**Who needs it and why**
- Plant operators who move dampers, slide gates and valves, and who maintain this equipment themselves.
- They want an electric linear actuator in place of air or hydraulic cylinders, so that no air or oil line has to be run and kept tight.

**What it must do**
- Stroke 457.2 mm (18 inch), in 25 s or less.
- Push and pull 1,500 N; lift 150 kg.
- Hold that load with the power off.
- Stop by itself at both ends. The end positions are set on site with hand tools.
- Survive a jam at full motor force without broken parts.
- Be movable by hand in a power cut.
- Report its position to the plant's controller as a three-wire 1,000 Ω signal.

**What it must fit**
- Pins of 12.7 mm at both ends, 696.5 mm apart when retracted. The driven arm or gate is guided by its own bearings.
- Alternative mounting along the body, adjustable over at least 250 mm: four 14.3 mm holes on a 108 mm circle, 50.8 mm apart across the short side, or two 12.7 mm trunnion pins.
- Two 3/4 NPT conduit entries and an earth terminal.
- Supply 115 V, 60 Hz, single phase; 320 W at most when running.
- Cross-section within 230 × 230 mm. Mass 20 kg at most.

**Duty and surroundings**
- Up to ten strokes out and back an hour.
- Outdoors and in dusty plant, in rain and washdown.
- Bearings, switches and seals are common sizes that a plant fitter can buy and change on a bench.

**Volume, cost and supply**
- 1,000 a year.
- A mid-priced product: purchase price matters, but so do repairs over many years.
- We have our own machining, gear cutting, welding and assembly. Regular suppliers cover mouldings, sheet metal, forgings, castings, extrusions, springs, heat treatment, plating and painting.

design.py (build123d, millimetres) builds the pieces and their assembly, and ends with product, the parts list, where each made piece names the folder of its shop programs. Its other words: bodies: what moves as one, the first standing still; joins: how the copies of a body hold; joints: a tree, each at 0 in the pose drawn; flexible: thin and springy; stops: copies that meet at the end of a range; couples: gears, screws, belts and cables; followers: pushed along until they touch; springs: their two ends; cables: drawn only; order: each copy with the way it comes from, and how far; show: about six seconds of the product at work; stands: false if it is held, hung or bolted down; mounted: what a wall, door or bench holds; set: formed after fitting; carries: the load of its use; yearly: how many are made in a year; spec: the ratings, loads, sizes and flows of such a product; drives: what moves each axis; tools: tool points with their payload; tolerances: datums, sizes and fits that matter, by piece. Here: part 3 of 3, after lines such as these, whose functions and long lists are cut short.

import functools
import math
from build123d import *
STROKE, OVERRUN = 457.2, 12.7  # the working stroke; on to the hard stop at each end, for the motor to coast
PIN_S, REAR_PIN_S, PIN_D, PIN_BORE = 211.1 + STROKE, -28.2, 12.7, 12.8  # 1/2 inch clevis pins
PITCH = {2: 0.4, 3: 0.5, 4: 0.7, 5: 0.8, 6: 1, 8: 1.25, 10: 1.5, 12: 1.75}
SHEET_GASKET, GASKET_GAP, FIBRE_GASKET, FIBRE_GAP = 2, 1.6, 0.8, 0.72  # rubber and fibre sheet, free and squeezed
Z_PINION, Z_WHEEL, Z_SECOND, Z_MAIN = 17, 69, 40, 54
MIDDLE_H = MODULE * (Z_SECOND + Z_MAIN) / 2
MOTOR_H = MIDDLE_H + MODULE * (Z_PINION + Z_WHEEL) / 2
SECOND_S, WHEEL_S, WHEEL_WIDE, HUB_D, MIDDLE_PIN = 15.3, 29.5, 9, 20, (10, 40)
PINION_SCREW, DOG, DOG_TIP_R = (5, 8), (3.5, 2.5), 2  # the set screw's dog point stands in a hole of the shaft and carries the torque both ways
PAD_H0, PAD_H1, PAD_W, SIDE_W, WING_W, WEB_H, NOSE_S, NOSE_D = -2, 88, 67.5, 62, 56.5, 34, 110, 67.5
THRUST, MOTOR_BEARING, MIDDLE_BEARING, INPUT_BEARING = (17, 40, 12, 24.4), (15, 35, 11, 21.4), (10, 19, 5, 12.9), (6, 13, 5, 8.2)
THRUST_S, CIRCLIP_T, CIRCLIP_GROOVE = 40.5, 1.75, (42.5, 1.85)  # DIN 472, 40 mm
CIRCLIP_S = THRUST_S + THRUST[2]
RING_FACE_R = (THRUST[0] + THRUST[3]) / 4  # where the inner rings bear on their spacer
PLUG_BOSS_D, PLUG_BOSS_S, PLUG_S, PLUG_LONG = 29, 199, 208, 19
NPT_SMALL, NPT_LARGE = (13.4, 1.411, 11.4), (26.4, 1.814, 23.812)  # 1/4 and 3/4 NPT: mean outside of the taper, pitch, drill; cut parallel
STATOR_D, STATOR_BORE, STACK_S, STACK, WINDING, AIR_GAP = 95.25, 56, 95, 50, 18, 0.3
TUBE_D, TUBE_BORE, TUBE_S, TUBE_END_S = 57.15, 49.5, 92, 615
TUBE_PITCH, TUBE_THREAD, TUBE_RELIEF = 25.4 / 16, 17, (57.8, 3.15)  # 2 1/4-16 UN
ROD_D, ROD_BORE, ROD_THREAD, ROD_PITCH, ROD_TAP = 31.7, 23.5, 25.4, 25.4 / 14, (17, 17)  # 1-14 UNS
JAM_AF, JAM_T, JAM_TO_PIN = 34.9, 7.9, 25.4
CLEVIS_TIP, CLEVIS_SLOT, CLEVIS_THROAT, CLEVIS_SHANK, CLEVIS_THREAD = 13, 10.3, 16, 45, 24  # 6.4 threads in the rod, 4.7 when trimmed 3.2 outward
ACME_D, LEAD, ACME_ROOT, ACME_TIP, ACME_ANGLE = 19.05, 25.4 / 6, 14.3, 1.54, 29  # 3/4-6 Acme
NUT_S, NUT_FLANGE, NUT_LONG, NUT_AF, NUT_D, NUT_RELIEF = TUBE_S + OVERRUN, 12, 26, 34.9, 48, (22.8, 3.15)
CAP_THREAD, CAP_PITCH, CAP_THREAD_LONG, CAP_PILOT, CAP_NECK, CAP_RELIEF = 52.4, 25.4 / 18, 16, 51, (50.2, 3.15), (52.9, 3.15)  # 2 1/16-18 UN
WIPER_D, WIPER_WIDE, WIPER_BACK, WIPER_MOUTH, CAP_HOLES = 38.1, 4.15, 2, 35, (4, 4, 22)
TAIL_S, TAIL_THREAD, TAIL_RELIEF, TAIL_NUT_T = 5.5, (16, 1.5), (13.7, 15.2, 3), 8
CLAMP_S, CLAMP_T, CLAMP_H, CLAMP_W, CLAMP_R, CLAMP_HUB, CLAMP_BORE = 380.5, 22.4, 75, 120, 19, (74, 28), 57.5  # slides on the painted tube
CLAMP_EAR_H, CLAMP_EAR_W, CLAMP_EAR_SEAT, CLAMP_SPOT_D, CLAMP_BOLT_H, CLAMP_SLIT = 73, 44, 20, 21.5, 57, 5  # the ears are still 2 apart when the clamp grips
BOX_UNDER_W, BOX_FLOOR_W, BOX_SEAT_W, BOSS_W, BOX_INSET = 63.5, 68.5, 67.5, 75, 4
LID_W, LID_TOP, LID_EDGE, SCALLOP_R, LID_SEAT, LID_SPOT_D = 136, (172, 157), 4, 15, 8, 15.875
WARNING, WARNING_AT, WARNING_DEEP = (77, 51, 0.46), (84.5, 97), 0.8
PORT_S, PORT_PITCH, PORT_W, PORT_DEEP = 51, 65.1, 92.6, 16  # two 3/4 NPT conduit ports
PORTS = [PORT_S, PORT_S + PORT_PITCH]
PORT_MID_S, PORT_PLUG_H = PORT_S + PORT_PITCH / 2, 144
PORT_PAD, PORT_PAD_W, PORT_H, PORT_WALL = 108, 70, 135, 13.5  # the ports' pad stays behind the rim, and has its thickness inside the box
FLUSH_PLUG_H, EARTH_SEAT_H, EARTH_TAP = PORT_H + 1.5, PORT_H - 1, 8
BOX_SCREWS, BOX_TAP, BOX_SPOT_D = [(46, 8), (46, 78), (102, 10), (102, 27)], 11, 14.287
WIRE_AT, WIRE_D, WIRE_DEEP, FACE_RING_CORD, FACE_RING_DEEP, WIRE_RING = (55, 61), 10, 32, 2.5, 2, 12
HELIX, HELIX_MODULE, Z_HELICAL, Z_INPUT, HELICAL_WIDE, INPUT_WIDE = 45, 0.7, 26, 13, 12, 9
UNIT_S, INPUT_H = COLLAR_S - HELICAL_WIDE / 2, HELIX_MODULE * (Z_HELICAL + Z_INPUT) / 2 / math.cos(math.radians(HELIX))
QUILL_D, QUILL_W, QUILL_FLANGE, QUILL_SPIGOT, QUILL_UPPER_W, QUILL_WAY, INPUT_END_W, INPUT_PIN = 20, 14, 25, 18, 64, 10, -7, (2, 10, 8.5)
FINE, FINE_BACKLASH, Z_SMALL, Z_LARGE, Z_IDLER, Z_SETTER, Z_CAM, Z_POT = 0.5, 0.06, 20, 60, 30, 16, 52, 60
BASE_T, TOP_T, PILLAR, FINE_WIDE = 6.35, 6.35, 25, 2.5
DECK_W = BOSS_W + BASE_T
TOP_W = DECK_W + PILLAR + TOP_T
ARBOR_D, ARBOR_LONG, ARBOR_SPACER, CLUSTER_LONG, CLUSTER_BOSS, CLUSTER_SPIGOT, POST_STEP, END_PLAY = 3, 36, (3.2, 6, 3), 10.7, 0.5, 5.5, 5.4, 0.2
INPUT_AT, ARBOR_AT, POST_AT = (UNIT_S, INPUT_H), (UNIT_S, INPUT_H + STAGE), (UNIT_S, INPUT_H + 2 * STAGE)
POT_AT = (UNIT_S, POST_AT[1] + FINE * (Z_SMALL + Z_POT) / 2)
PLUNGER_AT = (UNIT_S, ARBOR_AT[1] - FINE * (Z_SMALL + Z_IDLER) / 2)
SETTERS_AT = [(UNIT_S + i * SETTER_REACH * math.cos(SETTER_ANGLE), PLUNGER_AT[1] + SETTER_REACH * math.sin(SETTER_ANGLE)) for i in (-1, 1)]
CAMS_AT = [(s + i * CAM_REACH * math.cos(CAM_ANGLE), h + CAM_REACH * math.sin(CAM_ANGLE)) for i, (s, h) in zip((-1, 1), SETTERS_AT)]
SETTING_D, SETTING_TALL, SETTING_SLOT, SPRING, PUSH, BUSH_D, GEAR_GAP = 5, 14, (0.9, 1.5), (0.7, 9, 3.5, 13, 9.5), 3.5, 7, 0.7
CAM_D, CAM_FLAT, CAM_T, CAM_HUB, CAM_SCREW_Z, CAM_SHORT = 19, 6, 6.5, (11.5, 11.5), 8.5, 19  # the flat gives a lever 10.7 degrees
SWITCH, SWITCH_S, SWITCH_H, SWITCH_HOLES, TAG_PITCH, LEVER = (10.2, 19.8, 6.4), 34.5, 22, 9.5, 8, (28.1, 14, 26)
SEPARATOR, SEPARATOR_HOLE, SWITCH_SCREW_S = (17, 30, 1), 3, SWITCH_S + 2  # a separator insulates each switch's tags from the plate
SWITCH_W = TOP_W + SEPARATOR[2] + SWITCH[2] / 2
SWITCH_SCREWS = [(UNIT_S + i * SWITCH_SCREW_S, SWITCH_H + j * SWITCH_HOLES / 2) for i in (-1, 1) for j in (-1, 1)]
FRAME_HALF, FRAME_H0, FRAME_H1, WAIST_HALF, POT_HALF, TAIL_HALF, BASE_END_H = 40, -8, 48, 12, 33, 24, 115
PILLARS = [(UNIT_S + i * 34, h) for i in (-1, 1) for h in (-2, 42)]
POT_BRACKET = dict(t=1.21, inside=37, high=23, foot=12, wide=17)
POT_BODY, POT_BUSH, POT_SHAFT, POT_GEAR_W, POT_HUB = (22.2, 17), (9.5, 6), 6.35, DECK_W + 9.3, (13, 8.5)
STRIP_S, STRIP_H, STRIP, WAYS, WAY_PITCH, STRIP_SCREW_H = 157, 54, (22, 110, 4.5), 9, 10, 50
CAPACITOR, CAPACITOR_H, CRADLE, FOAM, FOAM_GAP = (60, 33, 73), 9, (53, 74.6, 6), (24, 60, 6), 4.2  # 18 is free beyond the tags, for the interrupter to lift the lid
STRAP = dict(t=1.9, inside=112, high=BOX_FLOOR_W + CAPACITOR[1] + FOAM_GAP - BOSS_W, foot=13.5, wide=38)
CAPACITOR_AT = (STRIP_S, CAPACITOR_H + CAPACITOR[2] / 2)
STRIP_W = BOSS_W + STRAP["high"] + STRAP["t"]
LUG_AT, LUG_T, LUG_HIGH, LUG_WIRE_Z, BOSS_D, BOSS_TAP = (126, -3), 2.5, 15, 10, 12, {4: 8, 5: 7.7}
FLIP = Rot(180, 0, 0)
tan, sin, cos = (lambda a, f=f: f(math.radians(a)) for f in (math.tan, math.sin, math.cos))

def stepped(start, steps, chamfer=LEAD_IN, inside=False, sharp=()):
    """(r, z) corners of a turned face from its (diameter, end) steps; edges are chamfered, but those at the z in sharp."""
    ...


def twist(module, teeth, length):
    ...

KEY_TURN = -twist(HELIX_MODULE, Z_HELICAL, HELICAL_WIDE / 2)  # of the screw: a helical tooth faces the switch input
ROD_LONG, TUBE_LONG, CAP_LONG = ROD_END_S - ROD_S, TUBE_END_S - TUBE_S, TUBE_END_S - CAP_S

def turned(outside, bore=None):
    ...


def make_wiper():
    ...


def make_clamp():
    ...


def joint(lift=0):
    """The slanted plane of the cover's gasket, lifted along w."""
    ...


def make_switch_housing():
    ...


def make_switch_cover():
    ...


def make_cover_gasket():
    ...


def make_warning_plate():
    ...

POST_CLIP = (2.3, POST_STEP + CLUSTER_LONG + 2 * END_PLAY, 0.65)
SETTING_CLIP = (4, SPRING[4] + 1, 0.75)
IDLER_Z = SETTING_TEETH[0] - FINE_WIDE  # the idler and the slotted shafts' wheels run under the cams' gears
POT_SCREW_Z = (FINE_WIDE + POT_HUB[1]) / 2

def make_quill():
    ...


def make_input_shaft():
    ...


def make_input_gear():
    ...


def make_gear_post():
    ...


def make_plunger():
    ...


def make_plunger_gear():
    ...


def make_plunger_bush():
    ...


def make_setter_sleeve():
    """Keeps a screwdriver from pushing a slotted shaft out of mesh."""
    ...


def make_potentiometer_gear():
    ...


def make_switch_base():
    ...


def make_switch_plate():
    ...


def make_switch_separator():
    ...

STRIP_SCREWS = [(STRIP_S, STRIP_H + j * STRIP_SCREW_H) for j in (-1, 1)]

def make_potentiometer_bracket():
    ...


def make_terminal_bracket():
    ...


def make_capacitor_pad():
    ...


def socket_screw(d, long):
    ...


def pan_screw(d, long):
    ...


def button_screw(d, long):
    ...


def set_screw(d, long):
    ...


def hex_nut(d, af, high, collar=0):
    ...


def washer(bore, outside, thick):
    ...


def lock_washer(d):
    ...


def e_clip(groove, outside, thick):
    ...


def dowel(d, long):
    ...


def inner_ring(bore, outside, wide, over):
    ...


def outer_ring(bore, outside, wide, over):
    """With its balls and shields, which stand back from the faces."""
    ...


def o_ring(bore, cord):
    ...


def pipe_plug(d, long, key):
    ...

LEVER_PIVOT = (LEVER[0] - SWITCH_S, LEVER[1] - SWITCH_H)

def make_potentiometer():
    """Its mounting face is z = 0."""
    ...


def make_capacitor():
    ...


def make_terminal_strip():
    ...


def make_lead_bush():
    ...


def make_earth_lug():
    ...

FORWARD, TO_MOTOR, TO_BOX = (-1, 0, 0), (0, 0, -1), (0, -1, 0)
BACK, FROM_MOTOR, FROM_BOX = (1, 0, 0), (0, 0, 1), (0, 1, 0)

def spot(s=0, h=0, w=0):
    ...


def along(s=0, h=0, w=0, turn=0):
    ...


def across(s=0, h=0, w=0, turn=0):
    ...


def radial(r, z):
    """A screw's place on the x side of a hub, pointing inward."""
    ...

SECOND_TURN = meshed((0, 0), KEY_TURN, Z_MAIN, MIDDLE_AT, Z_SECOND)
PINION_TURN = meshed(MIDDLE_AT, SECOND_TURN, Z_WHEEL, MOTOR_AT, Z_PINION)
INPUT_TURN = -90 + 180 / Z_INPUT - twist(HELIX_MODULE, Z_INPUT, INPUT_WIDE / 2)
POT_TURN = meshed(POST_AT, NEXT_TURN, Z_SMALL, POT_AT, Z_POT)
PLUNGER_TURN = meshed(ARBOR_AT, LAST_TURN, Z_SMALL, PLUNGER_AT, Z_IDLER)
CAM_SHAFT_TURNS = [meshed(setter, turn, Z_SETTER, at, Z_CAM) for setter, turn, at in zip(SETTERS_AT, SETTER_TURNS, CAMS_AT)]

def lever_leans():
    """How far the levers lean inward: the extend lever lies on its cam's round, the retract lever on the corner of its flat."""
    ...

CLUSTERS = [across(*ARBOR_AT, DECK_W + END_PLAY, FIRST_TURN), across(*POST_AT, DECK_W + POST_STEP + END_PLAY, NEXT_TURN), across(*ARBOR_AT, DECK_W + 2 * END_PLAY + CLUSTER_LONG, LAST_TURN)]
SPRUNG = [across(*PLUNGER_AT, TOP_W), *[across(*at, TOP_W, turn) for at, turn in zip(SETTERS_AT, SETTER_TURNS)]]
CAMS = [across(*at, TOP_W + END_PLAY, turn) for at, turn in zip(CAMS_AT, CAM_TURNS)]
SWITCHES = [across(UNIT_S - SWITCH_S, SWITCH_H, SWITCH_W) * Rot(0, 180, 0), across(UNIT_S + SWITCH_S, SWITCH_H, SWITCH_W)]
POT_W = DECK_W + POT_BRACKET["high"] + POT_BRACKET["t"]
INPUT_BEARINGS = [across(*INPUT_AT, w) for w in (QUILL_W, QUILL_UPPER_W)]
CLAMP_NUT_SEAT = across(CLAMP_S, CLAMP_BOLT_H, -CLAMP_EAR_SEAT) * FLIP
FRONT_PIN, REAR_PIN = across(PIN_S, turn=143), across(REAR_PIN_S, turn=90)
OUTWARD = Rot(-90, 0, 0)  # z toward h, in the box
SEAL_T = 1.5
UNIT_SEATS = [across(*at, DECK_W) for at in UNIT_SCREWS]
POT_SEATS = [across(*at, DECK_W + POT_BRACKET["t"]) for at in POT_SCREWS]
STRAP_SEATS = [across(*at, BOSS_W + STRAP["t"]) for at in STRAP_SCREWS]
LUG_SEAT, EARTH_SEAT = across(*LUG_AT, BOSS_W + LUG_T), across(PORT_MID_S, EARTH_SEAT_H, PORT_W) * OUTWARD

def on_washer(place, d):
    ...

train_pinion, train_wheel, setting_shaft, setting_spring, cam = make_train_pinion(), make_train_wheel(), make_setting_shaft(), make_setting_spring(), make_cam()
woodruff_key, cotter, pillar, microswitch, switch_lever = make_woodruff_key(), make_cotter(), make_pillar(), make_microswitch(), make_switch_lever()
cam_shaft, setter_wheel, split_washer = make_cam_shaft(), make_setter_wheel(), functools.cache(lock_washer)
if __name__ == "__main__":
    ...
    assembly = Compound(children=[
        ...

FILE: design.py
        along(TUBE_END_S - WIPER_BACK - WIPER_WIDE) * make_wiper(),  # Wiper-1
        along(CLAMP_S) * make_clamp(),  # Clamp-1
        across(CLAMP_S, CLAMP_BOLT_H, CLAMP_EAR_SEAT) * socket_screw(12, 60),  # Clamp bolt-1
        CLAMP_NUT_SEAT * lock_washer(12),  # Clamp washer-1
        on_washer(CLAMP_NUT_SEAT, 12) * hex_nut(12, 18, 10.8),  # Clamp nut-1
        across(*INPUT_AT, SIDE_W - FACE_RING_DEEP / 2) * o_ring(QUILL_D, FACE_RING_CORD),  # Quill O-ring-1
        across(*WIRE_AT, SIDE_W - FACE_RING_DEEP / 2) * o_ring(WIRE_RING, FACE_RING_CORD),  # Wire O-ring-1
        across() * make_switch_housing(),  # Switch housing-1
        across(*WIRE_AT, BOX_SEAT_W) * make_lead_bush(),  # Lead bush-1
        *[across(*at, BOX_SEAT_W) * washer(6.2, 12.7, SEAL_T) for at in BOX_SCREWS],  # Sealing washer
        *[across(*at, BOX_SEAT_W + SEAL_T) * button_screw(6, 16) for at in BOX_SCREWS],  # Housing screw
        across(PORTS[0], PORT_PLUG_H, PORT_W) * OUTWARD * pipe_plug(NPT_LARGE[0], 19, 14.3),  # Shipping plug-1
        across(PORTS[1], FLUSH_PLUG_H, PORT_W) * OUTWARD * pipe_plug(NPT_LARGE[0], 13, 14.3),  # Flush plug-1
        on_washer(EARTH_SEAT, 5) * pan_screw(5, 8),  # Earth screw-1
        across() * joint().location * Pos(0, 0, -SHEET_GASKET / 2) * make_cover_gasket(),  # Cover gasket-1
        across() * make_switch_cover(),  # Switch cover-1
        across(*WARNING_AT, LID_W - WARNING_DEEP) * make_warning_plate(),  # Warning plate-1
        across(*INPUT_AT) * make_quill(),  # Quill-1
        *[place * inner_ring(*INPUT_BEARING) for place in INPUT_BEARINGS],  # Input bearing inner
        *[place * outer_ring(*INPUT_BEARING) for place in INPUT_BEARINGS],  # Input bearing outer
        across(*INPUT_AT, turn=INPUT_TURN) * make_input_shaft(),  # Input shaft-1
        across(*INPUT_AT, -INPUT_WIDE / 2, INPUT_TURN) * make_input_gear(),  # Input gear-1
        across(*INPUT_AT, turn=INPUT_TURN) * radial(-INPUT_PIN[1] / 2, INPUT_PIN[2]) * dowel(*INPUT_PIN[:2]),  # Input pin-1
        across(w=BOSS_W) * make_switch_base(),  # Switch base-1
        *[place * split_washer(5) for place in [*UNIT_SEATS, LUG_SEAT, EARTH_SEAT]],  # Small lock washer
        *[on_washer(place, 5) * pan_screw(5, 14) for place in UNIT_SEATS],  # Unit screw
        across(*ARBOR_AT, BOSS_W) * dowel(ARBOR_D, ARBOR_LONG),  # Arbor-1
        across(*ARBOR_AT, DECK_W + 2 * (END_PLAY + CLUSTER_LONG)) * washer(*ARBOR_SPACER),  # Arbor spacer-1
        across(*POST_AT, DECK_W) * make_gear_post(),  # Gear post-1
        across(*POST_AT, DECK_W + POST_CLIP[1] + 0.02) * e_clip(2.3, 6, 0.6),  # Post clip-1
        *[place * train_pinion for place in CLUSTERS],  # Train pinion
        *[place * Pos(0, 0, CLUSTER_BOSS) * train_wheel for place in CLUSTERS],  # Train wheel
        *[place * Pos(0, 0, IDLER_Z) * setter_wheel for place in SPRUNG[1:]],  # Setter wheel
        *[across(*at, DECK_W) * pillar for at in PILLARS],  # Pillar
        across(w=DECK_W + PILLAR) * make_switch_plate(),  # Switch plate-1
        *[across(*at, TOP_W) * pan_screw(4, 12) for at in PILLARS],  # Plate screw
        across(*PLUNGER_AT, TOP_W) * make_plunger_bush(),  # Plunger bush-1
        SPRUNG[0] * make_plunger(),  # Plunger-1
        across(*PLUNGER_AT, TOP_W + IDLER_Z, PLUNGER_TURN) * make_plunger_gear(),  # Plunger gear-1
        *[place * setting_shaft for place in SPRUNG[1:]],  # Setting shaft
        *[across(*at, TOP_W, turn) * cam_shaft for at, turn in zip(CAMS_AT, CAM_SHAFT_TURNS)],  # Cam shaft
        *[place * make_setter_sleeve() for place in SPRUNG[1:]],  # Setter sleeve
        *[place * setting_spring for place in SPRUNG],  # Setting spring
        *[place * Pos(0, 0, SPRING[4]) * washer(5.3, 10, 1) for place in SPRUNG],  # Spring washer
        *[place * Pos(0, 0, SETTING_CLIP[1] + 0.02) * e_clip(4, 9, 0.7) for place in SPRUNG],  # Setting clip
        SPRUNG[0] * Pos(0, 0, -TOP_T - 0.7) * e_clip(4, 9, 0.7),  # Setting clip-4
        *[place * cam for place in CAMS],  # Cam
        *[place * radial(SETTING_D / 2 - 0.025 + 3, CAM_SCREW_Z) * set_screw(3, 3) for place in CAMS],  # Hub screw
        across(*POT_AT, POT_GEAR_W, POT_TURN) * radial(POT_SHAFT / 2 + 3, POT_SCREW_Z) * set_screw(3, 3),  # Hub screw-3
        *[across(UNIT_S + i * SWITCH_SCREW_S, SWITCH_H, TOP_W) * make_switch_separator() for i in (-1, 1)],  # Switch separator
        *[place * microswitch for place in SWITCHES],  # Limit switch
        *[place * Pos(*LEVER_PIVOT) * Rot(0, 0, lean) * switch_lever for place, lean in zip(SWITCHES, lever_leans())],  # Switch lever
        *[across(*at, SWITCH_W + SWITCH[2] / 2) * socket_screw(2, 12) for at in SWITCH_SCREWS],  # Switch screw
        across(*POT_AT, DECK_W) * make_potentiometer_bracket(),  # Potentiometer bracket-1
        *[place * split_washer(3) for place in POT_SEATS],  # Bracket lock washer
        *[on_washer(place, 3) * pan_screw(3, 8) for place in POT_SEATS],  # Bracket screw
        across(*POT_AT, POT_W) * make_potentiometer(),  # Potentiometer-1
        across(*POT_AT, POT_GEAR_W) * turned(stepped(0, [(POT_SHAFT, POT_W + 7.9 - POT_GEAR_W)], 0.4)),  # Potentiometer shaft-1
        across(*POT_AT, POT_W - POT_BRACKET["t"]) * FLIP * hex_nut(POT_BUSH[0], 12.7, 2.4),  # Potentiometer nut-1
        across(*POT_AT, POT_GEAR_W, POT_TURN) * make_potentiometer_gear(),  # Potentiometer gear-1
        across(STRIP_S, CAPACITOR_H, BOX_FLOOR_W + CAPACITOR[1] / 2) * OUTWARD * make_capacitor(),  # Capacitor-1
        across(*CAPACITOR_AT, STRIP_W - STRAP["t"] - FOAM[2]) * make_capacitor_pad(),  # Capacitor pad-1
        across(STRIP_S, STRIP_H, BOSS_W, 90) * make_terminal_bracket(),  # Terminal bracket-1
        *[place * split_washer(4) for place in STRAP_SEATS],  # Terminal lock washer
        *[on_washer(place, 4) * pan_screw(4, 10) for place in STRAP_SEATS],  # Terminal screw
        *[across(*at, STRIP_W + STRIP[2]) * pan_screw(4, 12) for at in STRIP_SCREWS],  # Plate screw
        *[across(*at, STRIP_W - STRAP["t"]) * FLIP * hex_nut(4, 7, 3.2, 1.8) for at in STRIP_SCREWS],  # Strip nut
        across(STRIP_S, STRIP_H, STRIP_W) * make_terminal_strip(),  # Terminal strip-1
        across(*LUG_AT, BOSS_W) * make_earth_lug(),  # Earth lug-1
        on_washer(LUG_SEAT, 5) * pan_screw(5, 10),  # Lug screw-1
    ])


# ================================================================ product
def copies(name, *numbers):
    return [f"{name}-{n}" for n in numbers]


def made(name, material, finish, **more):
    return {name: {"folder": name.lower().replace(" ", "_"), "material": material, "finish": finish, **more}}


def thread(male, d, pitch, z0, z1):
    return {"male": male, "d": d, "pitch": pitch, "from": [0, 0, z0], "to": [0, 0, z1]}


def port_thread(s):
    return {"male": False, "d": NPT_LARGE[0], "pitch": NPT_LARGE[1], "from": [s, PORT_H, PORT_W], "to": [s, PORT_H - PORT_WALL, PORT_W]}


def bearing(name, bought, inner, outer):
    return {f"{name} inner": {"bought": bought, "finish": "steel", **inner}, f"{name} outer": {"bought": bought, "finish": "steel", **outer}}


def rings(name, n):
    return [f"{name} inner-{n}", f"{name} outer-{n}"]


def hinge(name, at, axis, **more):
    return {"name": name, "type": "hinge", "on": "frame", "moves": name, "at": at, "axis": axis, **more}


def mesh(follows, drive, driven_teeth, driver_teeth, driven, driver):
    return {"follows": follows, "drive": drive, "ratio": -driver_teeth / driven_teeth, "between": [driven, driver]}


def put(what, way=None, travel=None, **more):
    return {"put": [what] if isinstance(what, str) else what, **({"from": way, "travel": travel} if way else {}), **more}

def wire(colour, *corners, d=2, bend=6.5):
    """A lead along corners (s, h, w), each rounded to the bend radius."""
    points = [Vector(spot(*corner)) for corner in corners]
    ways = [(b - a).normalized() for a, b in zip(points, points[1:])]
    through = [(points[0], ways[0])]
    for point, into, out in zip(points[1:], ways, ways[1:]):
        reach = bend * tan(into.get_angle(out) / 2)
        through += [(point - into * reach, into), (point + out * reach, out)]
    return {"d": d, "finish": f"{colour} plastic", "through": [["frame", list(at), list(way)] for at, way in [*through, (points[-1], ways[-1])]]}


def way_h(n):
    return STRIP_H + (WAYS + 1 - 2 * n) * WAY_PITCH / 2


def to_terminal(n, off=0):
    """The last run of a lead, onto the inner screw of way n."""
    return (WAY_S - 10, way_h(n) + off, WAY_W), (WAY_S, way_h(n) + off, WAY_W)


def from_motor(off):
    s, h = WIRE_AT
    return (STACK_S - WINDING, h + off, 22), (s, h + off, 22), (s, h + off, WAY_W)


WAY_S, WAY_W, TAG_S = STRIP_S - 8.3, STRIP_W + STRIP[2] + 2.2, SWITCH_S + SWITCH[0] / 2 + 3.4
CAN_TAG_H, CAN_TAG_W, POT_TAG_W, OVER_W = CAPACITOR_H + CAPACITOR[2] + 7, BOX_FLOOR_W + CAPACITOR[1] / 2, POT_W + POT_BODY[1] + 2.5, 125
COMMON_H, FAR_TAG_S, OUTER_WAY_S = SWITCH_H - TAG_PITCH, UNIT_S - TAG_S + 1.5, 2 * STRIP_S - WAY_S
YELLOW = "#f5b400 paint"
MOTOR = "frameless 4-pole capacitor motor 115 V 60 Hz 125 W 2.9 A, intermittent duty, NEMA design D, class B, with thermal switch"
LIMIT_SWITCH = "lever microswitch 10.1 A 250 V AC, motor rated 1/4 hp at 125 V AC"
CAST, BRASS, GEAR_STEEL = "aluminium A356", "brass C360", "case-hardening steel 16MnCr5"
MOTOR_WATTS, MOTOR_RPM, STALL_RATIO, EFFICIENCY = 125, 1600, 2.75, 0.3  # 2.05 N m at standstill with the 55 uF capacitor; gears 95%, screw 33%, bearings and lands 97%
ROD_SPEED = MOTOR_RPM / 60 * Z_PINION / Z_WHEEL * Z_SECOND / Z_MAIN * LEAD  # 20.6 mm/s
THRUST_RUNNING = round(1000 * MOTOR_WATTS * EFFICIENCY / ROD_SPEED, -2)  # 1800 N
THRUST_RATED, THRUST_STALLED = 1500, STALL_RATIO * THRUST_RUNNING  # N: what it is sold for, and what pieces and stops bear

product = {
    "name": "Electric linear actuator",
    "yearly": 1000,
    "pieces": {
        **made("Body housing", CAST, YELLOW, threads=[thread(False, TUBE_D, TUBE_PITCH, TUBE_S + TUBE_RELIEF[1], NOSE_S)]),
        **made("Gear cover", CAST, YELLOW),
        **made("Motor can", CAST, YELLOW),
        **made("Switch housing", CAST, YELLOW, threads=[port_thread(s) for s in PORTS]),
        **made("Switch cover", CAST, YELLOW),
        **made("Clamp", "ductile iron", YELLOW),
        **made("Tube", "aluminium 6061-T6", YELLOW, threads=[thread(True, TUBE_D, TUBE_PITCH, 0, TUBE_THREAD), thread(False, CAP_THREAD, CAP_PITCH, TUBE_LONG - CAP_THREAD_LONG, TUBE_LONG)]),
        **made("Guide cap", "phosphor bronze", "bronze", threads=[thread(True, CAP_THREAD, CAP_PITCH, CAP_LONG - CAP_THREAD_LONG, CAP_LONG)]),
        **made("Rod", "steel C45", "chrome", threads=[thread(False, ROD_THREAD, ROD_PITCH, 0, ROD_TAP[0]), thread(False, ROD_THREAD, ROD_PITCH, ROD_LONG - ROD_TAP[1], ROD_LONG)]),
        **made("Clevis", "steel C45", "zinc steel", threads=[thread(True, ROD_THREAD, ROD_PITCH, -CLEVIS_SHANK, CLEVIS_THREAD - CLEVIS_SHANK)]),
        **made("Drive nut", "phosphor bronze", "bronze", threads=[thread(True, ROD_THREAD, ROD_PITCH, NUT_FLANGE + NUT_RELIEF[1], NUT_LONG)]),
        **made("Acme screw", "steel C45", "steel"),
        **made("Support washer", "phosphor bronze", "bronze"),
        **made("Gear spacer", "steel C45", "steel"),
        **made("Bearing spacer", "steel C45", "steel"),
        **made("Main gear", GEAR_STEEL, "steel"),
        **made("Intermediate pinion", GEAR_STEEL, "steel"),
        **made("Intermediate wheel", GEAR_STEEL, "steel"),
        **made("Motor pinion", GEAR_STEEL, "steel"),
        **made("Motor shaft", "steel C45", "steel"),
        **made("Helical gear", "steel C45", "steel"),
        **made("Input gear", BRASS, "brass"),
        **made("Input shaft", "stainless steel 303", "stainless steel"),
        **made("Quill", "aluminium 6061-T6", "aluminium"),
        **made("Switch base", "aluminium 5052-H32", "aluminium"),
        **made("Switch plate", "aluminium 5052-H32", "aluminium"),
        **made("Gear post", "stainless steel 303", "stainless steel"),
        **made("Train pinion", BRASS, "brass"),
        **made("Train wheel", BRASS, "brass"),
        **made("Setter wheel", BRASS, "brass"),
        **made("Setting shaft", BRASS, "brass"),
        **made("Cam shaft", BRASS, "brass"),
        **made("Plunger", "stainless steel 303", "stainless steel"),
        **made("Plunger gear", BRASS, "brass"),
        **made("Plunger bush", "phosphor bronze", "bronze"),
        **made("Setter sleeve", BRASS, "brass"),
        **made("Setting spring", "stainless steel 304", "stainless steel"),
        **made("Cam", "aluminium 6061-T6", "aluminium"),
        **made("Potentiometer gear", BRASS, "brass"),
        **made("Potentiometer bracket", "galvanised steel DX51D", "zinc steel"),
        **made("Terminal bracket", "galvanised steel DX51D", "zinc steel"),
        **made("Switch separator", "PC V0", "black plastic"),
        **made("Capacitor pad", "foam", "black foam"),
        **made("Case gasket", "card", "grey card"),  # oil-proof fibre jointing, which bears the bolts
        **made("Cover gasket", "rubber NBR", "black rubber"),  # soft sheet, 50 Shore A; 3.5 N m on the four screws squeezes it
        **made("Nameplate", "aluminium 5052-H32", "aluminium"),
        **made("Warning plate", "aluminium 5052-H32", "aluminium"),
        "Stator": {"bought": MOTOR, "material": "steel", "finish": "copper", "grams": 2300},
        "Rotor": {"bought": MOTOR, "material": "steel", "finish": "grey steel", "grams": 800},
        **bearing("Thrust bearing", "angular contact ball bearing 7203 B, flush-ground for mounting in pairs, 17 x 40 x 12", {"grams": 20}, {"grams": 45}),
        **bearing("Motor bearing", "ball bearing 6202-2RS with contact seals, 15 x 35 x 11", {"grams": 14}, {"grams": 31}),  # the seals' 0.045 N m is two thirds of the drag that stops an unloaded motor
        **bearing("Intermediate bearing", "BEARING 6800", {}, {}),
        **bearing("Input bearing", "BEARING 686", {}, {}),
        "Circlip": {"bought": "retaining ring DIN 472 40 x 1.75", "material": "spring steel", "finish": "blackened steel", "flexible": True},
        "Wave washer": {"bought": "bearing preload wave washer 28 x 35, overlap type that clings in its bore, 3 free, 2 fitted", "material": "spring steel", "finish": "blackened steel"},
        "Wiper": {"bought": "rod wiper 1 1/4 x 1 1/2 inch", "material": "rubber NBR", "finish": "black rubber"},
        "Motor O-ring": {"bought": "ORING 100x2", "material": "rubber NBR"},
        "Quill O-ring": {"bought": "ORING 20x2.5", "material": "rubber NBR"},
        "Wire O-ring": {"bought": "ORING 12x2.5", "material": "rubber NBR"},
        "Lead bush": {"bought": "flanged nylon insulating sleeve 9/32 x 3/8 x 1 1/2 inch", "material": "PA6", "finish": "white plastic"},
        "Sealing washer": {"bought": "bonded sealing washer M6", "material": "steel", "finish": "zinc steel"},
        "Woodruff key": {"bought": "Woodruff key ANSI 403, 1/8 x 3/8 inch", "material": "steel", "finish": "steel"},
        "Hub key": {"bought": "parallel key 1/8 x 1/8 x 5/16 inch", "material": "steel", "finish": "steel"},
        "Intermediate shaft": {"bought": "ISO2338 10x40"},  # ground to h6, so that its bearings slip on
        "Dowel": {"bought": "ISO2338 5x16"},
        "Arbor": {"bought": "hardened dowel pin DIN 6325 3 x 36", "material": "steel", "finish": "steel"},
        "Arbor spacer": {"bought": "nylon spacer 3.2 x 6 x 3", "material": "PA6", "finish": "white plastic"},
        "Input pin": {"bought": "spring pin ISO 8752 2 x 10", "material": "spring steel", "finish": "blackened steel"},
        "Tail locknut": {"bought": "thin all-metal locknut M16 x 1.5", "material": "steel", "finish": "zinc steel", "threads": [thread(False, *TAIL_THREAD, 0, TAIL_NUT_T)]},
        "Tip locknut": {"bought": "ISO7040 M8"},
        "Jam nut": {"bought": "jam nut 1-14 UNS, 1 3/8 inch across flats", "material": "steel", "finish": "zinc steel", "threads": [thread(False, ROD_THREAD, ROD_PITCH, 0, JAM_T)]},
        "Front pin": {"bought": "clevis pin 1/2 x 1 3/8 inch", "material": "steel", "finish": "zinc steel"},
        "Rear pin": {"bought": "clevis pin 1/2 x 2 1/8 inch", "material": "steel", "finish": "zinc steel"},
        "Pin washer": {"bought": "flat washer 1/2 inch SAE", "material": "steel", "finish": "#6b6455 steel"},
        "Cotter": {"bought": "split cotter pin 1/8 x 1 1/2 inch", "material": "steel", "finish": "zinc steel", "set": True},
        "Cover screw": {"bought": "ISO4762 M6x20", "finish": "stainless steel"},
        "Motor screw": {"bought": "ISO4762 M6x25", "finish": "stainless steel"},
        "Lock washer": {"bought": "spring lock washer M6", "material": "stainless steel", "finish": "stainless steel"},
        "Hex bolt": {"bought": "ISO4017 M10x35", "finish": "stainless steel"},
        "Bolt washer": {"bought": "spring lock washer M10", "material": "stainless steel", "finish": "stainless steel"},
        "Clamp bolt": {"bought": "ISO4762 M12x60", "finish": "stainless steel"},
        "Clamp washer": {"bought": "spring lock washer M12", "material": "stainless steel", "finish": "stainless steel"},
        "Clamp nut": {"bought": "ISO4032 M12", "finish": "stainless steel"},
        "Nameplate screw": {"bought": "ISO7380 M3x5", "finish": "stainless steel"},
        "Motor plug": {"bought": "socket pipe plug 1/4 NPT", "material": "steel", "finish": "zinc steel", "threads": [thread(True, *NPT_SMALL[:2], 0, -PLUG_LONG)]},
        "Shipping plug": {"bought": "socket pipe plug 3/4 NPT, long", "material": "aluminium", "finish": YELLOW, "threads": [thread(True, *NPT_LARGE[:2], 0, -19)]},
        "Flush plug": {"bought": "socket pipe plug 3/4 NPT, flush", "material": "aluminium", "finish": YELLOW, "threads": [thread(True, *NPT_LARGE[:2], 0, -13)]},
        "Pinion screw": {"bought": "dog point set screw ISO 4028 M5 x 8, 45H", "material": "steel", "finish": "blackened steel", "threads": [thread(True, PINION_SCREW[0], PITCH[PINION_SCREW[0]], 0, DOG[1] - PINION_SCREW[1])]},
        "Hub screw": {"bought": "ISO4026 M3x3"},
        "Pinion clip": {"bought": "DIN6799 7"},
        "Setting clip": {"bought": "DIN6799 4"},
        "Post clip": {"bought": "DIN6799 2.3"},
        "Spring washer": {"bought": "ISO7089 M5"},
        "Housing screw": {"bought": "ISO7380 M6x16"},
        "Earth screw": {"bought": "ISO7045 M5x8"},
        "Lug screw": {"bought": "ISO7045 M5x10"},
        "Unit screw": {"bought": "ISO7045 M5x14"},
        "Small lock washer": {"bought": "spring lock washer M5", "material": "stainless steel", "finish": "stainless steel"},
        "Strip nut": {"bought": "ISO10511 M4"},
        "Plate screw": {"bought": "ISO7045 M4x12"},
        "Terminal screw": {"bought": "ISO7045 M4x10"},
        "Terminal lock washer": {"bought": "spring lock washer M4", "material": "stainless steel", "finish": "stainless steel"},
        "Bracket screw": {"bought": "ISO7045 M3x8"},
        "Bracket lock washer": {"bought": "spring lock washer M3", "material": "stainless steel", "finish": "stainless steel"},
        "Switch screw": {"bought": "ISO4762 M2x12"},
        "Pillar": {"bought": "hexagon spacer M4 x 25, male and female", "material": "brass", "finish": "nickel", "threads": [thread(True, 4, PITCH[4], 0, -6), thread(False, 4, PITCH[4], PILLAR, PILLAR - 9)]},
        "Limit switch": {"bought": LIMIT_SWITCH, "material": "PBT", "finish": "black plastic", "grams": 2},
        "Switch lever": {"bought": LIMIT_SWITCH, "material": "stainless steel", "finish": "stainless steel"},
        "Potentiometer": {"bought": "10-turn wirewound potentiometer 1 kOhm 1 W", "material": "PBT", "finish": "blue plastic", "grams": 15, "threads": [thread(True, POT_BUSH[0], 25.4 / 32, 0, -POT_BUSH[1])]},
        "Potentiometer shaft": {"bought": "10-turn wirewound potentiometer 1 kOhm 1 W", "material": "stainless steel", "finish": "stainless steel"},
        "Potentiometer nut": {"bought": "panel nut 3/8-32", "material": "brass", "finish": "nickel", "threads": [thread(False, POT_BUSH[0], 25.4 / 32, 0, 2.4)]},
        "Capacitor": {"bought": "oval motor run capacitor 55 uF 250 V AC, with pressure interrupter", "material": "aluminium", "finish": "aluminium", "grams": 180},
        "Terminal strip": {"bought": "barrier terminal strip, 9 ways, 300 V 30 A, for 22 to 10 AWG", "material": "bakelite", "finish": "black plastic", "grams": 60},
        "Earth lug": {"bought": "tin-plated earth lug for 14 to 4 AWG, rated for use on aluminium", "material": "copper", "finish": "tin"},
    },
    "bodies": {
        "frame": ["Body housing-1"],
        "rod": ["Rod-1", "Drive nut-1", "Jam nut-1", "Clevis-1", "Front pin-1", "Pin washer-2", "Cotter-2"],
        "screw": ["Acme screw-1", "Tail locknut-1", "Main gear-1", *copies("Woodruff key", 1, 2), "Gear spacer-1", *copies("Thrust bearing inner", 1, 2), "Bearing spacer-1",
                  "Helical gear-1", "Support washer-1", "Tip locknut-1"],
        "intermediate": ["Intermediate shaft-1", "Intermediate pinion-1", "Intermediate wheel-1", "Hub key-1", *copies("Intermediate bearing inner", 1, 2)],
        "rotor": ["Motor shaft-1", "Rotor-1", *copies("Motor bearing inner", 1, 2), "Motor pinion-1", "Pinion screw-1", "Pinion clip-1"],
        "switch input": ["Input shaft-1", "Input gear-1", "Input pin-1", *copies("Input bearing inner", 1, 2)],
        **{f"train {n}": [f"Train pinion-{n}", f"Train wheel-{n}"] for n in (1, 2, 3)},
        "plunger": ["Plunger-1", "Spring washer-1", *copies("Setting clip", 1, 4)],
        "idler": ["Plunger gear-1"],
        **{f"{name} setter": [f"Setting shaft-{n}", f"Setter wheel-{n}", f"Spring washer-{n + 1}", f"Setting clip-{n + 1}"] for n, name in enumerate(("extend", "retract"), 1)},
        **{f"{name} cam": [f"Cam shaft-{n}", f"Cam-{n}", f"Hub screw-{n}"] for n, name in enumerate(("extend", "retract"), 1)},
        **{f"{name} lever": [f"Switch lever-{n}"] for n, name in enumerate(("extend", "retract"), 1)},
        "potentiometer": ["Potentiometer shaft-1", "Potentiometer gear-1", "Hub screw-3"],
    },
    # Threadlocker holds the rod on the drive nut, holds and seals the tube in the body and the cap in the tube, and locks each screw that has no lock washer or locknut;
    # the pipe plugs have sealant, the tube holds 231 g of grease, and the gears are greased. None of these is drawn
    "joins": [
        ["Stator-1", "Motor can-1", "glue"],  # class F epoxy on 146 cm2, cured at 130 C, so that the cooling can closes on it; the stalled motor shears it with 0.003 MPa
        ["Rotor-1", "Motor shaft-1", "press"],  # a shrink fit: the rotor goes on hot, without force
        *[[f"Motor bearing inner-{n}", "Motor shaft-1", "press"] for n in (1, 2)],
        ["Intermediate shaft-1", "Intermediate pinion-1", "press"], ["Intermediate wheel-1", "Intermediate pinion-1", "press"],
        ["Intermediate bearing outer-1", "Gear cover-1", "press"], ["Intermediate bearing outer-2", "Body housing-1", "press"],
        *[[f"Dowel-{n}", "Body housing-1", "press"] for n in (1, 2)],
        *[[f"Input bearing outer-{n}", "Quill-1", "press"] for n in (1, 2)],
        ["Input pin-1", "Input shaft-1", "press"], ["Input pin-1", "Input gear-1", "press"],
        ["Arbor-1", "Switch base-1", "press"], ["Gear post-1", "Switch base-1", "press"], ["Plunger bush-1", "Switch plate-1", "press"],
        *[[f"Train wheel-{n}", f"Train pinion-{n}", "press"] for n in (1, 2, 3)],
        *[[f"Setter wheel-{n}", f"Setting shaft-{n}", "press"] for n in (1, 2)],
        ["Clamp-1", "Tube-1", "clamp"],  # set anywhere from 60.5 to 355.6 behind the rod's pin, with 68 to 75 N m on dry threads; listed as fixed
        ["Circlip-1", "Body housing-1", "snap"],  # put in with pliers
        ["Lead bush-1", "Switch housing-1", "press"], ["Warning plate-1", "Switch cover-1", "glue"], ["Capacitor pad-1", "Terminal bracket-1", "glue"],
    ],
    "joints": [
        {"name": "rod", "type": "slide", "on": "frame", "moves": "rod", "at": spot(TUBE_END_S), "axis": FORWARD, "range": [-OVERRUN, STROKE + OVERRUN]},
        hinge("screw", spot(CIRCLIP_S), FORWARD),
        hinge("intermediate", spot(WHEEL_S, MIDDLE_H), FORWARD),
        hinge("rotor", spot(STACK_S, MOTOR_H), FORWARD),
        hinge("switch input", spot(*INPUT_AT, QUILL_UPPER_W), TO_BOX),
        *[hinge(f"train {n}", spot(*at, DECK_W + 5 * n), TO_BOX) for n, at in enumerate((ARBOR_AT, POST_AT, ARBOR_AT), 1)],
        {"name": "plunger", "type": "slide", "on": "frame", "moves": "plunger", "at": spot(*PLUNGER_AT, TOP_W), "axis": TO_BOX, "range": [-PUSH, 0]},
        hinge("idler", spot(*PLUNGER_AT, TOP_W + IDLER_Z + FINE_WIDE / 2), TO_BOX, on="plunger"),
        *[hinge(f"{name} {part}", spot(*at, TOP_W), TO_BOX) for part, places in (("cam", CAMS_AT), ("setter", SETTERS_AT)) for name, at in zip(("extend", "retract"), places)],
        hinge("extend lever", spot(UNIT_S - LEVER[0], LEVER[1], SWITCH_W), FROM_BOX, range=[-1, 11]),
        hinge("retract lever", spot(UNIT_S + LEVER[0], LEVER[1], SWITCH_W), TO_BOX, range=[-8, 4]),
        hinge("potentiometer", spot(*POT_AT, POT_W), TO_BOX),
    ],
    "stops": [
        {"joint": "rod", "at": -OVERRUN, "between": ["Drive nut-1", "Body housing-1"]},
        {"joint": "rod", "at": STROKE + OVERRUN, "between": ["Drive nut-1", "Guide cap-1"]},
        {"joint": "plunger", "at": -PUSH, "between": ["Spring washer-1", "Plunger bush-1"]},
        {"joint": "plunger", "at": 0, "between": ["Setting clip-4", "Plunger bush-1"]},
    ],
    # The rotor drives the screw and the screw the rod; these three are listed from the rod back, which has the range
    "couples": [
        {"follows": "screw", "drive": "rod", "ratio": -360 / LEAD, "between": ["Acme screw-1", "Drive nut-1"]},
        mesh("intermediate", "screw", Z_SECOND, Z_MAIN, "Intermediate pinion-1", "Main gear-1"),
        mesh("rotor", "intermediate", Z_PINION, Z_WHEEL, "Motor pinion-1", "Intermediate wheel-1"),
        mesh("switch input", "screw", Z_INPUT, Z_HELICAL, "Input gear-1", "Helical gear-1"),
        mesh("train 1", "switch input", Z_LARGE, Z_SMALL, "Train wheel-1", "Input shaft-1"),
        *[mesh(f"train {n}", f"train {n - 1}", Z_LARGE, Z_SMALL, f"Train wheel-{n}", f"Train pinion-{n - 1}") for n in (2, 3)],
        mesh("potentiometer", "train 2", Z_POT, Z_SMALL, "Potentiometer gear-1", "Train pinion-2"),
        mesh("idler", "train 3", Z_IDLER, Z_SMALL, "Plunger gear-1", "Train pinion-3"),
        # The pressed plunger takes the idler out of both wheels, and each slotted shaft then turns its cam alone; listed as always in mesh
        *[mesh(f"{name} setter", "idler", Z_LARGE, Z_IDLER, f"Setter wheel-{n}", "Plunger gear-1") for n, name in enumerate(("extend", "retract"), 1)],
        *[mesh(f"{name} cam", f"{name} setter", Z_CAM, Z_SETTER, f"Cam shaft-{n}", f"Setting shaft-{n}") for n, name in enumerate(("extend", "retract"), 1)],
    ],
    "followers": [{"joint": f"{name} lever", "between": [f"Switch lever-{n}", f"Cam-{n}"], "toward": 1} for n, name in enumerate(("extend", "retract"), 1)],
    # The plunger's spring holds its gear in mesh; the other two drag on the slotted shafts, so that a cam stays where it is set while the plunger is down.
    "springs": [{"copy": f"Setting spring-{n}", "from": ["frame", spot(*at, TOP_W)], "to": [name, spot(*at, TOP_W + SPRING[4])]}
                for n, (name, at) in enumerate(zip(("plunger", "extend setter", "retract setter"), [PLUNGER_AT, *SETTERS_AT]), 1)],
    "drives": [{"joint": "rod", "by": ["Stator-1", "Rotor-1"], "rated": THRUST_RUNNING, "peak": THRUST_STALLED, "speed": round(ROD_SPEED, 1), "brake": False}],  # the screw's 4.6 degree lead holds the load
    "tools": [{"on": "Clevis-1", "at": spot(PIN_S), "payload_kg": 150}],
    # Supply: 115 V 60 Hz, 2.9 A running and 6 A starting or stalled, from the customer's slow-blow fuse and extend-off-retract selector, through a conduit port to the outer screws of the strip.
    # Way 1: neutral, and the motor's white lead with the thermal switch in it. Ways 2 and 3: the motor's black and red leads, with the capacitor across them on insulated flag receptacles.
    # Way 7: extend, through the extend limit switch (1/4 hp: 5.8 A running, 35 A starting) to way 2. Way 8: retract, through the retract limit switch to way 3.
    # Each switch is wired common to normally open: its cam's round holds it closed, and the flat lets it open and cut that direction.
    # Ways 4, 5, 6: the potentiometer, on the customer's class II supply, 1 W at most, in 22 AWG. Way 9: earth, in 10 AWG to the lug on a bare boss of the housing.
    # All other leads are 18 AWG; all are for 300 V.
    "cables": [
        wire("white", *from_motor(2.3), (WIRE_AT[0], way_h(1), WAY_W), to_terminal(1)[1]),
        wire("black", *from_motor(0), (100, WIRE_AT[1], WAY_W), (118, way_h(2), WAY_W), to_terminal(2)[1]),
        wire("red", *from_motor(-2.3), (104, WIRE_AT[1] - 2.3, WAY_W), (117, way_h(3), WAY_W), to_terminal(3)[1]),
        wire("black", (STRIP_S - 10, CAN_TAG_H, CAN_TAG_W + 0.4), (STRIP_S - 10, CAN_TAG_H, 96), (181, way_h(2), 96), (181, way_h(2), WAY_W), (OUTER_WAY_S, way_h(2), WAY_W)),
        wire("red", (STRIP_S + 13.15, CAN_TAG_H, CAN_TAG_W), (186, CAN_TAG_H, CAN_TAG_W), (186, CAN_TAG_H, 104), (186, way_h(3), WAY_W), (OUTER_WAY_S, way_h(3), WAY_W)),
        wire("blue", (FAR_TAG_S, COMMON_H, SWITCH_W + 1.4), (FAR_TAG_S, COMMON_H, OVER_W + 2.5), (FAR_TAG_S, FRAME_H1, OVER_W + 2.5), (104, FRAME_H1, OVER_W + 2.5), (124, way_h(7), OVER_W), *to_terminal(7)),
        wire("black", (FAR_TAG_S, SWITCH_H, SWITCH_W + 1.4), (FAR_TAG_S, SWITCH_H, OVER_W), (FAR_TAG_S, FRAME_H1 + 4, OVER_W), (104, FRAME_H1 + 4, OVER_W - 4), (122, way_h(2) - 2.2, OVER_W - 4), *to_terminal(2, -2.2)),
        wire("orange", (UNIT_S + TAG_S, COMMON_H, SWITCH_W), (129, COMMON_H, SWITCH_W), *to_terminal(8)),
        wire("red", (UNIT_S + TAG_S, SWITCH_H, SWITCH_W), (129, SWITCH_H, SWITCH_W), (129, way_h(3) - 2.2, SWITCH_W), (WAY_S, way_h(3) - 2.2, WAY_W)),
        *[wire(colour, (UNIT_S + 8.25, POT_AT[1] + 5 * k, POT_TAG_W), (102, POT_AT[1] + 5 * k, POT_TAG_W), (124, way_h(5 - k), OVER_W), *to_terminal(5 - k), d=1.6)
          for k, colour in ((1, "yellow"), (0, "brown"), (-1, "grey"))],
        wire("green", (LUG_AT[0], LUG_AT[1] - 14.5, BOSS_W + LUG_WIRE_Z), (LUG_AT[0], 0, BOSS_W + LUG_WIRE_Z), (LUG_AT[0], 0, WAY_W), (139, way_h(9), WAY_W), to_terminal(9)[1], d=4.1, bend=12.5),
    ],
    # Whatever has a plain thread is screwed in, though listed as a straight move. The motor's leads are passed through their bush while its room is open,
    # and drawn up into the box as the motor goes home; the box is wired and the cams are set before its cover closes
    "order": [
        put("Body housing-1"),
        put("Circlip-1", BACK, 45),
        {"group": "spindle", "steps": [
            put("Acme screw-1"),
            put("Drive nut-1", FORWARD, 520, lead=LEAD, at=spot(NUT_S)),
            put("Support washer-1", FORWARD, 30),
            put("Tip locknut-1", FORWARD, 25),
            put("Rod-1", FORWARD, 505),
            put("Woodruff key-2", list(along(turn=KEY_TURN).x_axis.direction), 10),
            put("Helical gear-1", BACK, 85),
            put(rings("Thrust bearing", 2), BACK, 65),
            put("Bearing spacer-1", BACK, 55)]},
        put("@spindle", FORWARD, 110),
        put(rings("Thrust bearing", 1), BACK, 50),
        put("Gear spacer-1", BACK, 40),
        put("Woodruff key-1", path=[list(along(turn=KEY_TURN).x_axis.direction * 6), [20, 0, 0]]),
        put(rings("Intermediate bearing", 2), BACK, 45),
        {"group": "cluster", "steps": [
            put("Intermediate pinion-1"),
            put("Intermediate shaft-1", BACK, 40),
            put("Hub key-1", list(along(turn=SECOND_TURN).x_axis.direction), 15),
            put("Intermediate wheel-1", FORWARD, 25)]},
        put("@cluster", BACK, 50),
        put("Main gear-1", BACK, 30),
        put("Tail locknut-1", BACK, 15),
        put(copies("Dowel", 1, 2), BACK, 20),
        put("Case gasket-1", BACK, 15),
        {"group": "end", "steps": [
            put("Gear cover-1"),
            put(rings("Intermediate bearing", 1), FORWARD, 10),
            put("Nameplate-1", BACK, 10),
            put(copies("Nameplate screw", 1, 2), BACK, 15)]},
        put("@end", BACK, 20),
        put(copies("Lock washer", 1, 2, 3, 4) + copies("Bolt washer", 1, 2), BACK, 15),
        put(copies("Cover screw", 1, 2, 3, 4) + copies("Hex bolt", 1, 2), BACK, 45),
        {"group": "barrel", "steps": [
            put("Tube-1"),
            {"group": "cap", "steps": [put("Guide cap-1"), put("Wiper-1", FORWARD, 12)]},
            put("@cap", FORWARD, 45),
            put("Clamp-1", FORWARD, 280),
            put("Clamp bolt-1", TO_BOX, 70),
            put("Clamp washer-1", FROM_BOX, 25),
            put("Clamp nut-1", FROM_BOX, 25)]},
        put("@barrel", FORWARD, 550),
        {"group": "rod end", "steps": [put("Clevis-1"), put("Jam nut-1", BACK, 30)]},
        put("@rod end", FORWARD, 25),
        put(["Front pin-1", "Rear pin-1"], FROM_BOX, 65),
        put(copies("Pin washer", 1, 2), TO_BOX, 15),
        put("Cotter-1", list(REAR_PIN.x_axis.direction * -1), 45),
        put("Cotter-2", list(FRONT_PIN.x_axis.direction * -1), 45),
        put(["Quill O-ring-1", "Wire O-ring-1"], TO_BOX, 10),
        put("Switch housing-1", TO_BOX, 20),
        put("Lead bush-1", TO_BOX, 60),
        put(copies("Sealing washer", 1, 2, 3, 4), TO_BOX, 55),
        put(copies("Housing screw", 1, 2, 3, 4), TO_BOX, 65),
        {"group": "motor", "steps": [
            put("Motor can-1"),
            put("Stator-1", BACK, 110),
            put("Wave washer-1", BACK, 125),
            put("Motor O-ring-1", BACK, 10),
            {"group": "armature", "steps": [
                put("Motor shaft-1"),
                put("Rotor-1", BACK, 140),
                put(rings("Motor bearing", 1), BACK, 50),
                put(rings("Motor bearing", 2), FORWARD, 25),
                put("Motor pinion-1", BACK, 40),
                put("Pinion screw-1", list(along(turn=PINION_TURN).x_axis.direction), 10),
                put("Pinion clip-1", FROM_MOTOR, 15)]},
            put("@armature", BACK, 125)]},
        put("@motor", FORWARD, 90),
        put(copies("Lock washer", 5, 6, 7, 8), FORWARD, 120),
        put(copies("Motor screw", 1, 2, 3, 4), FORWARD, 140),
        {"group": "input", "steps": [
            put("Quill-1"),
            put(rings("Input bearing", 1), FROM_BOX, 10),
            put(rings("Input bearing", 2), TO_BOX, 20),
            put("Input shaft-1", TO_BOX, 90),
            put("Input gear-1", FROM_BOX, 25),
            put("Input pin-1", list(across(turn=INPUT_TURN).x_axis.direction), 15)]},
        put("@input", TO_BOX, 120, lead=360 / twist(HELIX_MODULE, Z_INPUT, 1), at=spot(*INPUT_AT)),
        {"group": "unit", "steps": [
            put("Switch base-1"),
            put(["Arbor-1", "Gear post-1", *copies("Pillar", 1, 2, 3, 4)], TO_BOX, 35),
            *[step for n in (1, 2, 3) for step in ({"group": f"pair {n}", "steps": [put(f"Train pinion-{n}"), put(f"Train wheel-{n}", FROM_BOX, 8)]}, put(f"@pair {n}", TO_BOX, 30))],
            put("Post clip-1", TO_MOTOR, 10),
            put("Arbor spacer-1", TO_BOX, 15),
            {"group": "deck", "steps": [
                put("Switch plate-1"),
                put("Plunger bush-1", TO_BOX, 15),
                put(copies("Cam shaft", 1, 2), FROM_BOX, 30),
                {"group": "push", "steps": [put("Plunger-1"), put("Plunger gear-1", TO_BOX, 30), put("Setting clip-4", FORWARD, 12)]},
                put("@push", FROM_BOX, 30),
                *[step for n in (1, 2) for step in ({"group": f"setter {n}", "steps": [put(f"Setting shaft-{n}"), put(f"Setter wheel-{n}", FROM_BOX, 10)]}, put(f"@setter {n}", FROM_BOX, 35))],
                put(copies("Setter sleeve", 1, 2), TO_BOX, 20),
                put(copies("Setting spring", 1, 2, 3), TO_BOX, 20),
                put(copies("Spring washer", 1, 2, 3), TO_BOX, 10),
                put(copies("Setting clip", 1, 2, 3), FROM_MOTOR, 10),
                *[step for n in (1, 2) for step in ({"group": f"cam {n}", "steps": [put(f"Cam-{n}"), put(f"Hub screw-{n}", list(CAMS[n - 1].x_axis.direction), 10)]}, put(f"@cam {n}", TO_BOX, 20))],
                put(copies("Switch separator", 1, 2), TO_BOX, 20),
                *[put([f"Limit switch-{n}", f"Switch lever-{n}"], TO_BOX, 20) for n in (1, 2)],
                put(copies("Switch screw", 1, 2, 3, 4), TO_BOX, 25)]},
            put("@deck", TO_BOX, 15),
            put(copies("Plate screw", 1, 2, 3, 4), TO_BOX, 25),
            {"group": "feedback", "steps": [
                put("Potentiometer bracket-1"),
                put(["Potentiometer-1", "Potentiometer shaft-1"], TO_BOX, 20),
                put("Potentiometer nut-1", FROM_BOX, 25),
                put("Potentiometer gear-1", FROM_BOX, 20),
                put("Hub screw-3", list(across(turn=POT_TURN).x_axis.direction), 10)]},
            put("@feedback", TO_BOX, 45),
            put(copies("Bracket lock washer", 1, 2), TO_BOX, 45),
            put(copies("Bracket screw", 1, 2), TO_BOX, 45)]},  # tightened with a 0.05 shim in the potentiometer gear's mesh
        put("@unit", TO_BOX, 45),  # with the rod retracted and the potentiometer one turn off its stop: the stroke takes 8 of its 10 turns
        put("Earth lug-1", TO_BOX, 55),
        put(copies("Small lock washer", 1, 2, 3, 4), TO_BOX, 55),
        put(copies("Unit screw", 1, 2, 3), TO_BOX, 60),
        put("Lug screw-1", TO_BOX, 55),
        put("Capacitor-1", TO_BOX, 60),
        {"group": "terminals", "steps": [
            put("Terminal bracket-1"),
            put("Capacitor pad-1", FROM_BOX, 40),
            put("Terminal strip-1", TO_BOX, 10),
            put(copies("Plate screw", 5, 6), TO_BOX, 25),
            put(copies("Strip nut", 1, 2), FROM_BOX, 35)]},
        put("@terminals", TO_BOX, 50),
        put(copies("Terminal lock washer", 1, 2, 3, 4), TO_BOX, 55),
        put(copies("Terminal screw", 1, 2, 3, 4), TO_BOX, 55),
        put(["Shipping plug-1", "Flush plug-1", "Small lock washer-5"], TO_MOTOR, 25),
        put("Earth screw-1", TO_MOTOR, 25),
        put("Motor plug-1", FORWARD, 20),
        put("Cover gasket-1", TO_BOX, 60),
        {"group": "lid", "steps": [put("Switch cover-1"), put("Warning plate-1", TO_BOX, 5)]},
        put("@lid", TO_BOX, 60),
        put(copies("Lock washer", 9, 10, 11, 12), TO_BOX, 60),
        put(copies("Cover screw", 5, 6, 7, 8), TO_BOX, 80),
    ],
    "show": [{"move": {"rod": STROKE}, "seconds": 3, "steady": True}, {"move": {"rod": 0}, "seconds": 3, "steady": True}],
    "carries": [{"on": ["Clevis-1"], "newtons": THRUST_STALLED, "way": BACK}],
    # The spacer between the thrust bearings' inner rings sets their end play against the circlip between the outer ones.
    "tolerances": {"Bearing spacer": {"datums": [[RING_FACE_R, 0, 0], [0, 0, CIRCLIP_T / 2]], "features": [{"at": [RING_FACE_R, 0, CIRCLIP_T], "place": 0.02}]}},
    "stands": False,
    "mounted": ["Gear cover-1"],  # it swings on the rear pin, or is held by the clamp instead
    "spec": {
        "grams": 18000,
        "volts": 115, "watts": 320,
        "mates": [["Clamp-1", "PCD 108"], ["Switch housing-1", "3/4 NPT"]],
        "work": [{"drive": "rod", "by": "motor", "out": "rod", "travel": STROKE, "newtons": THRUST_RATED, "rated": THRUST_RUNNING}],  # the motor's force is given at the rod
    },
}
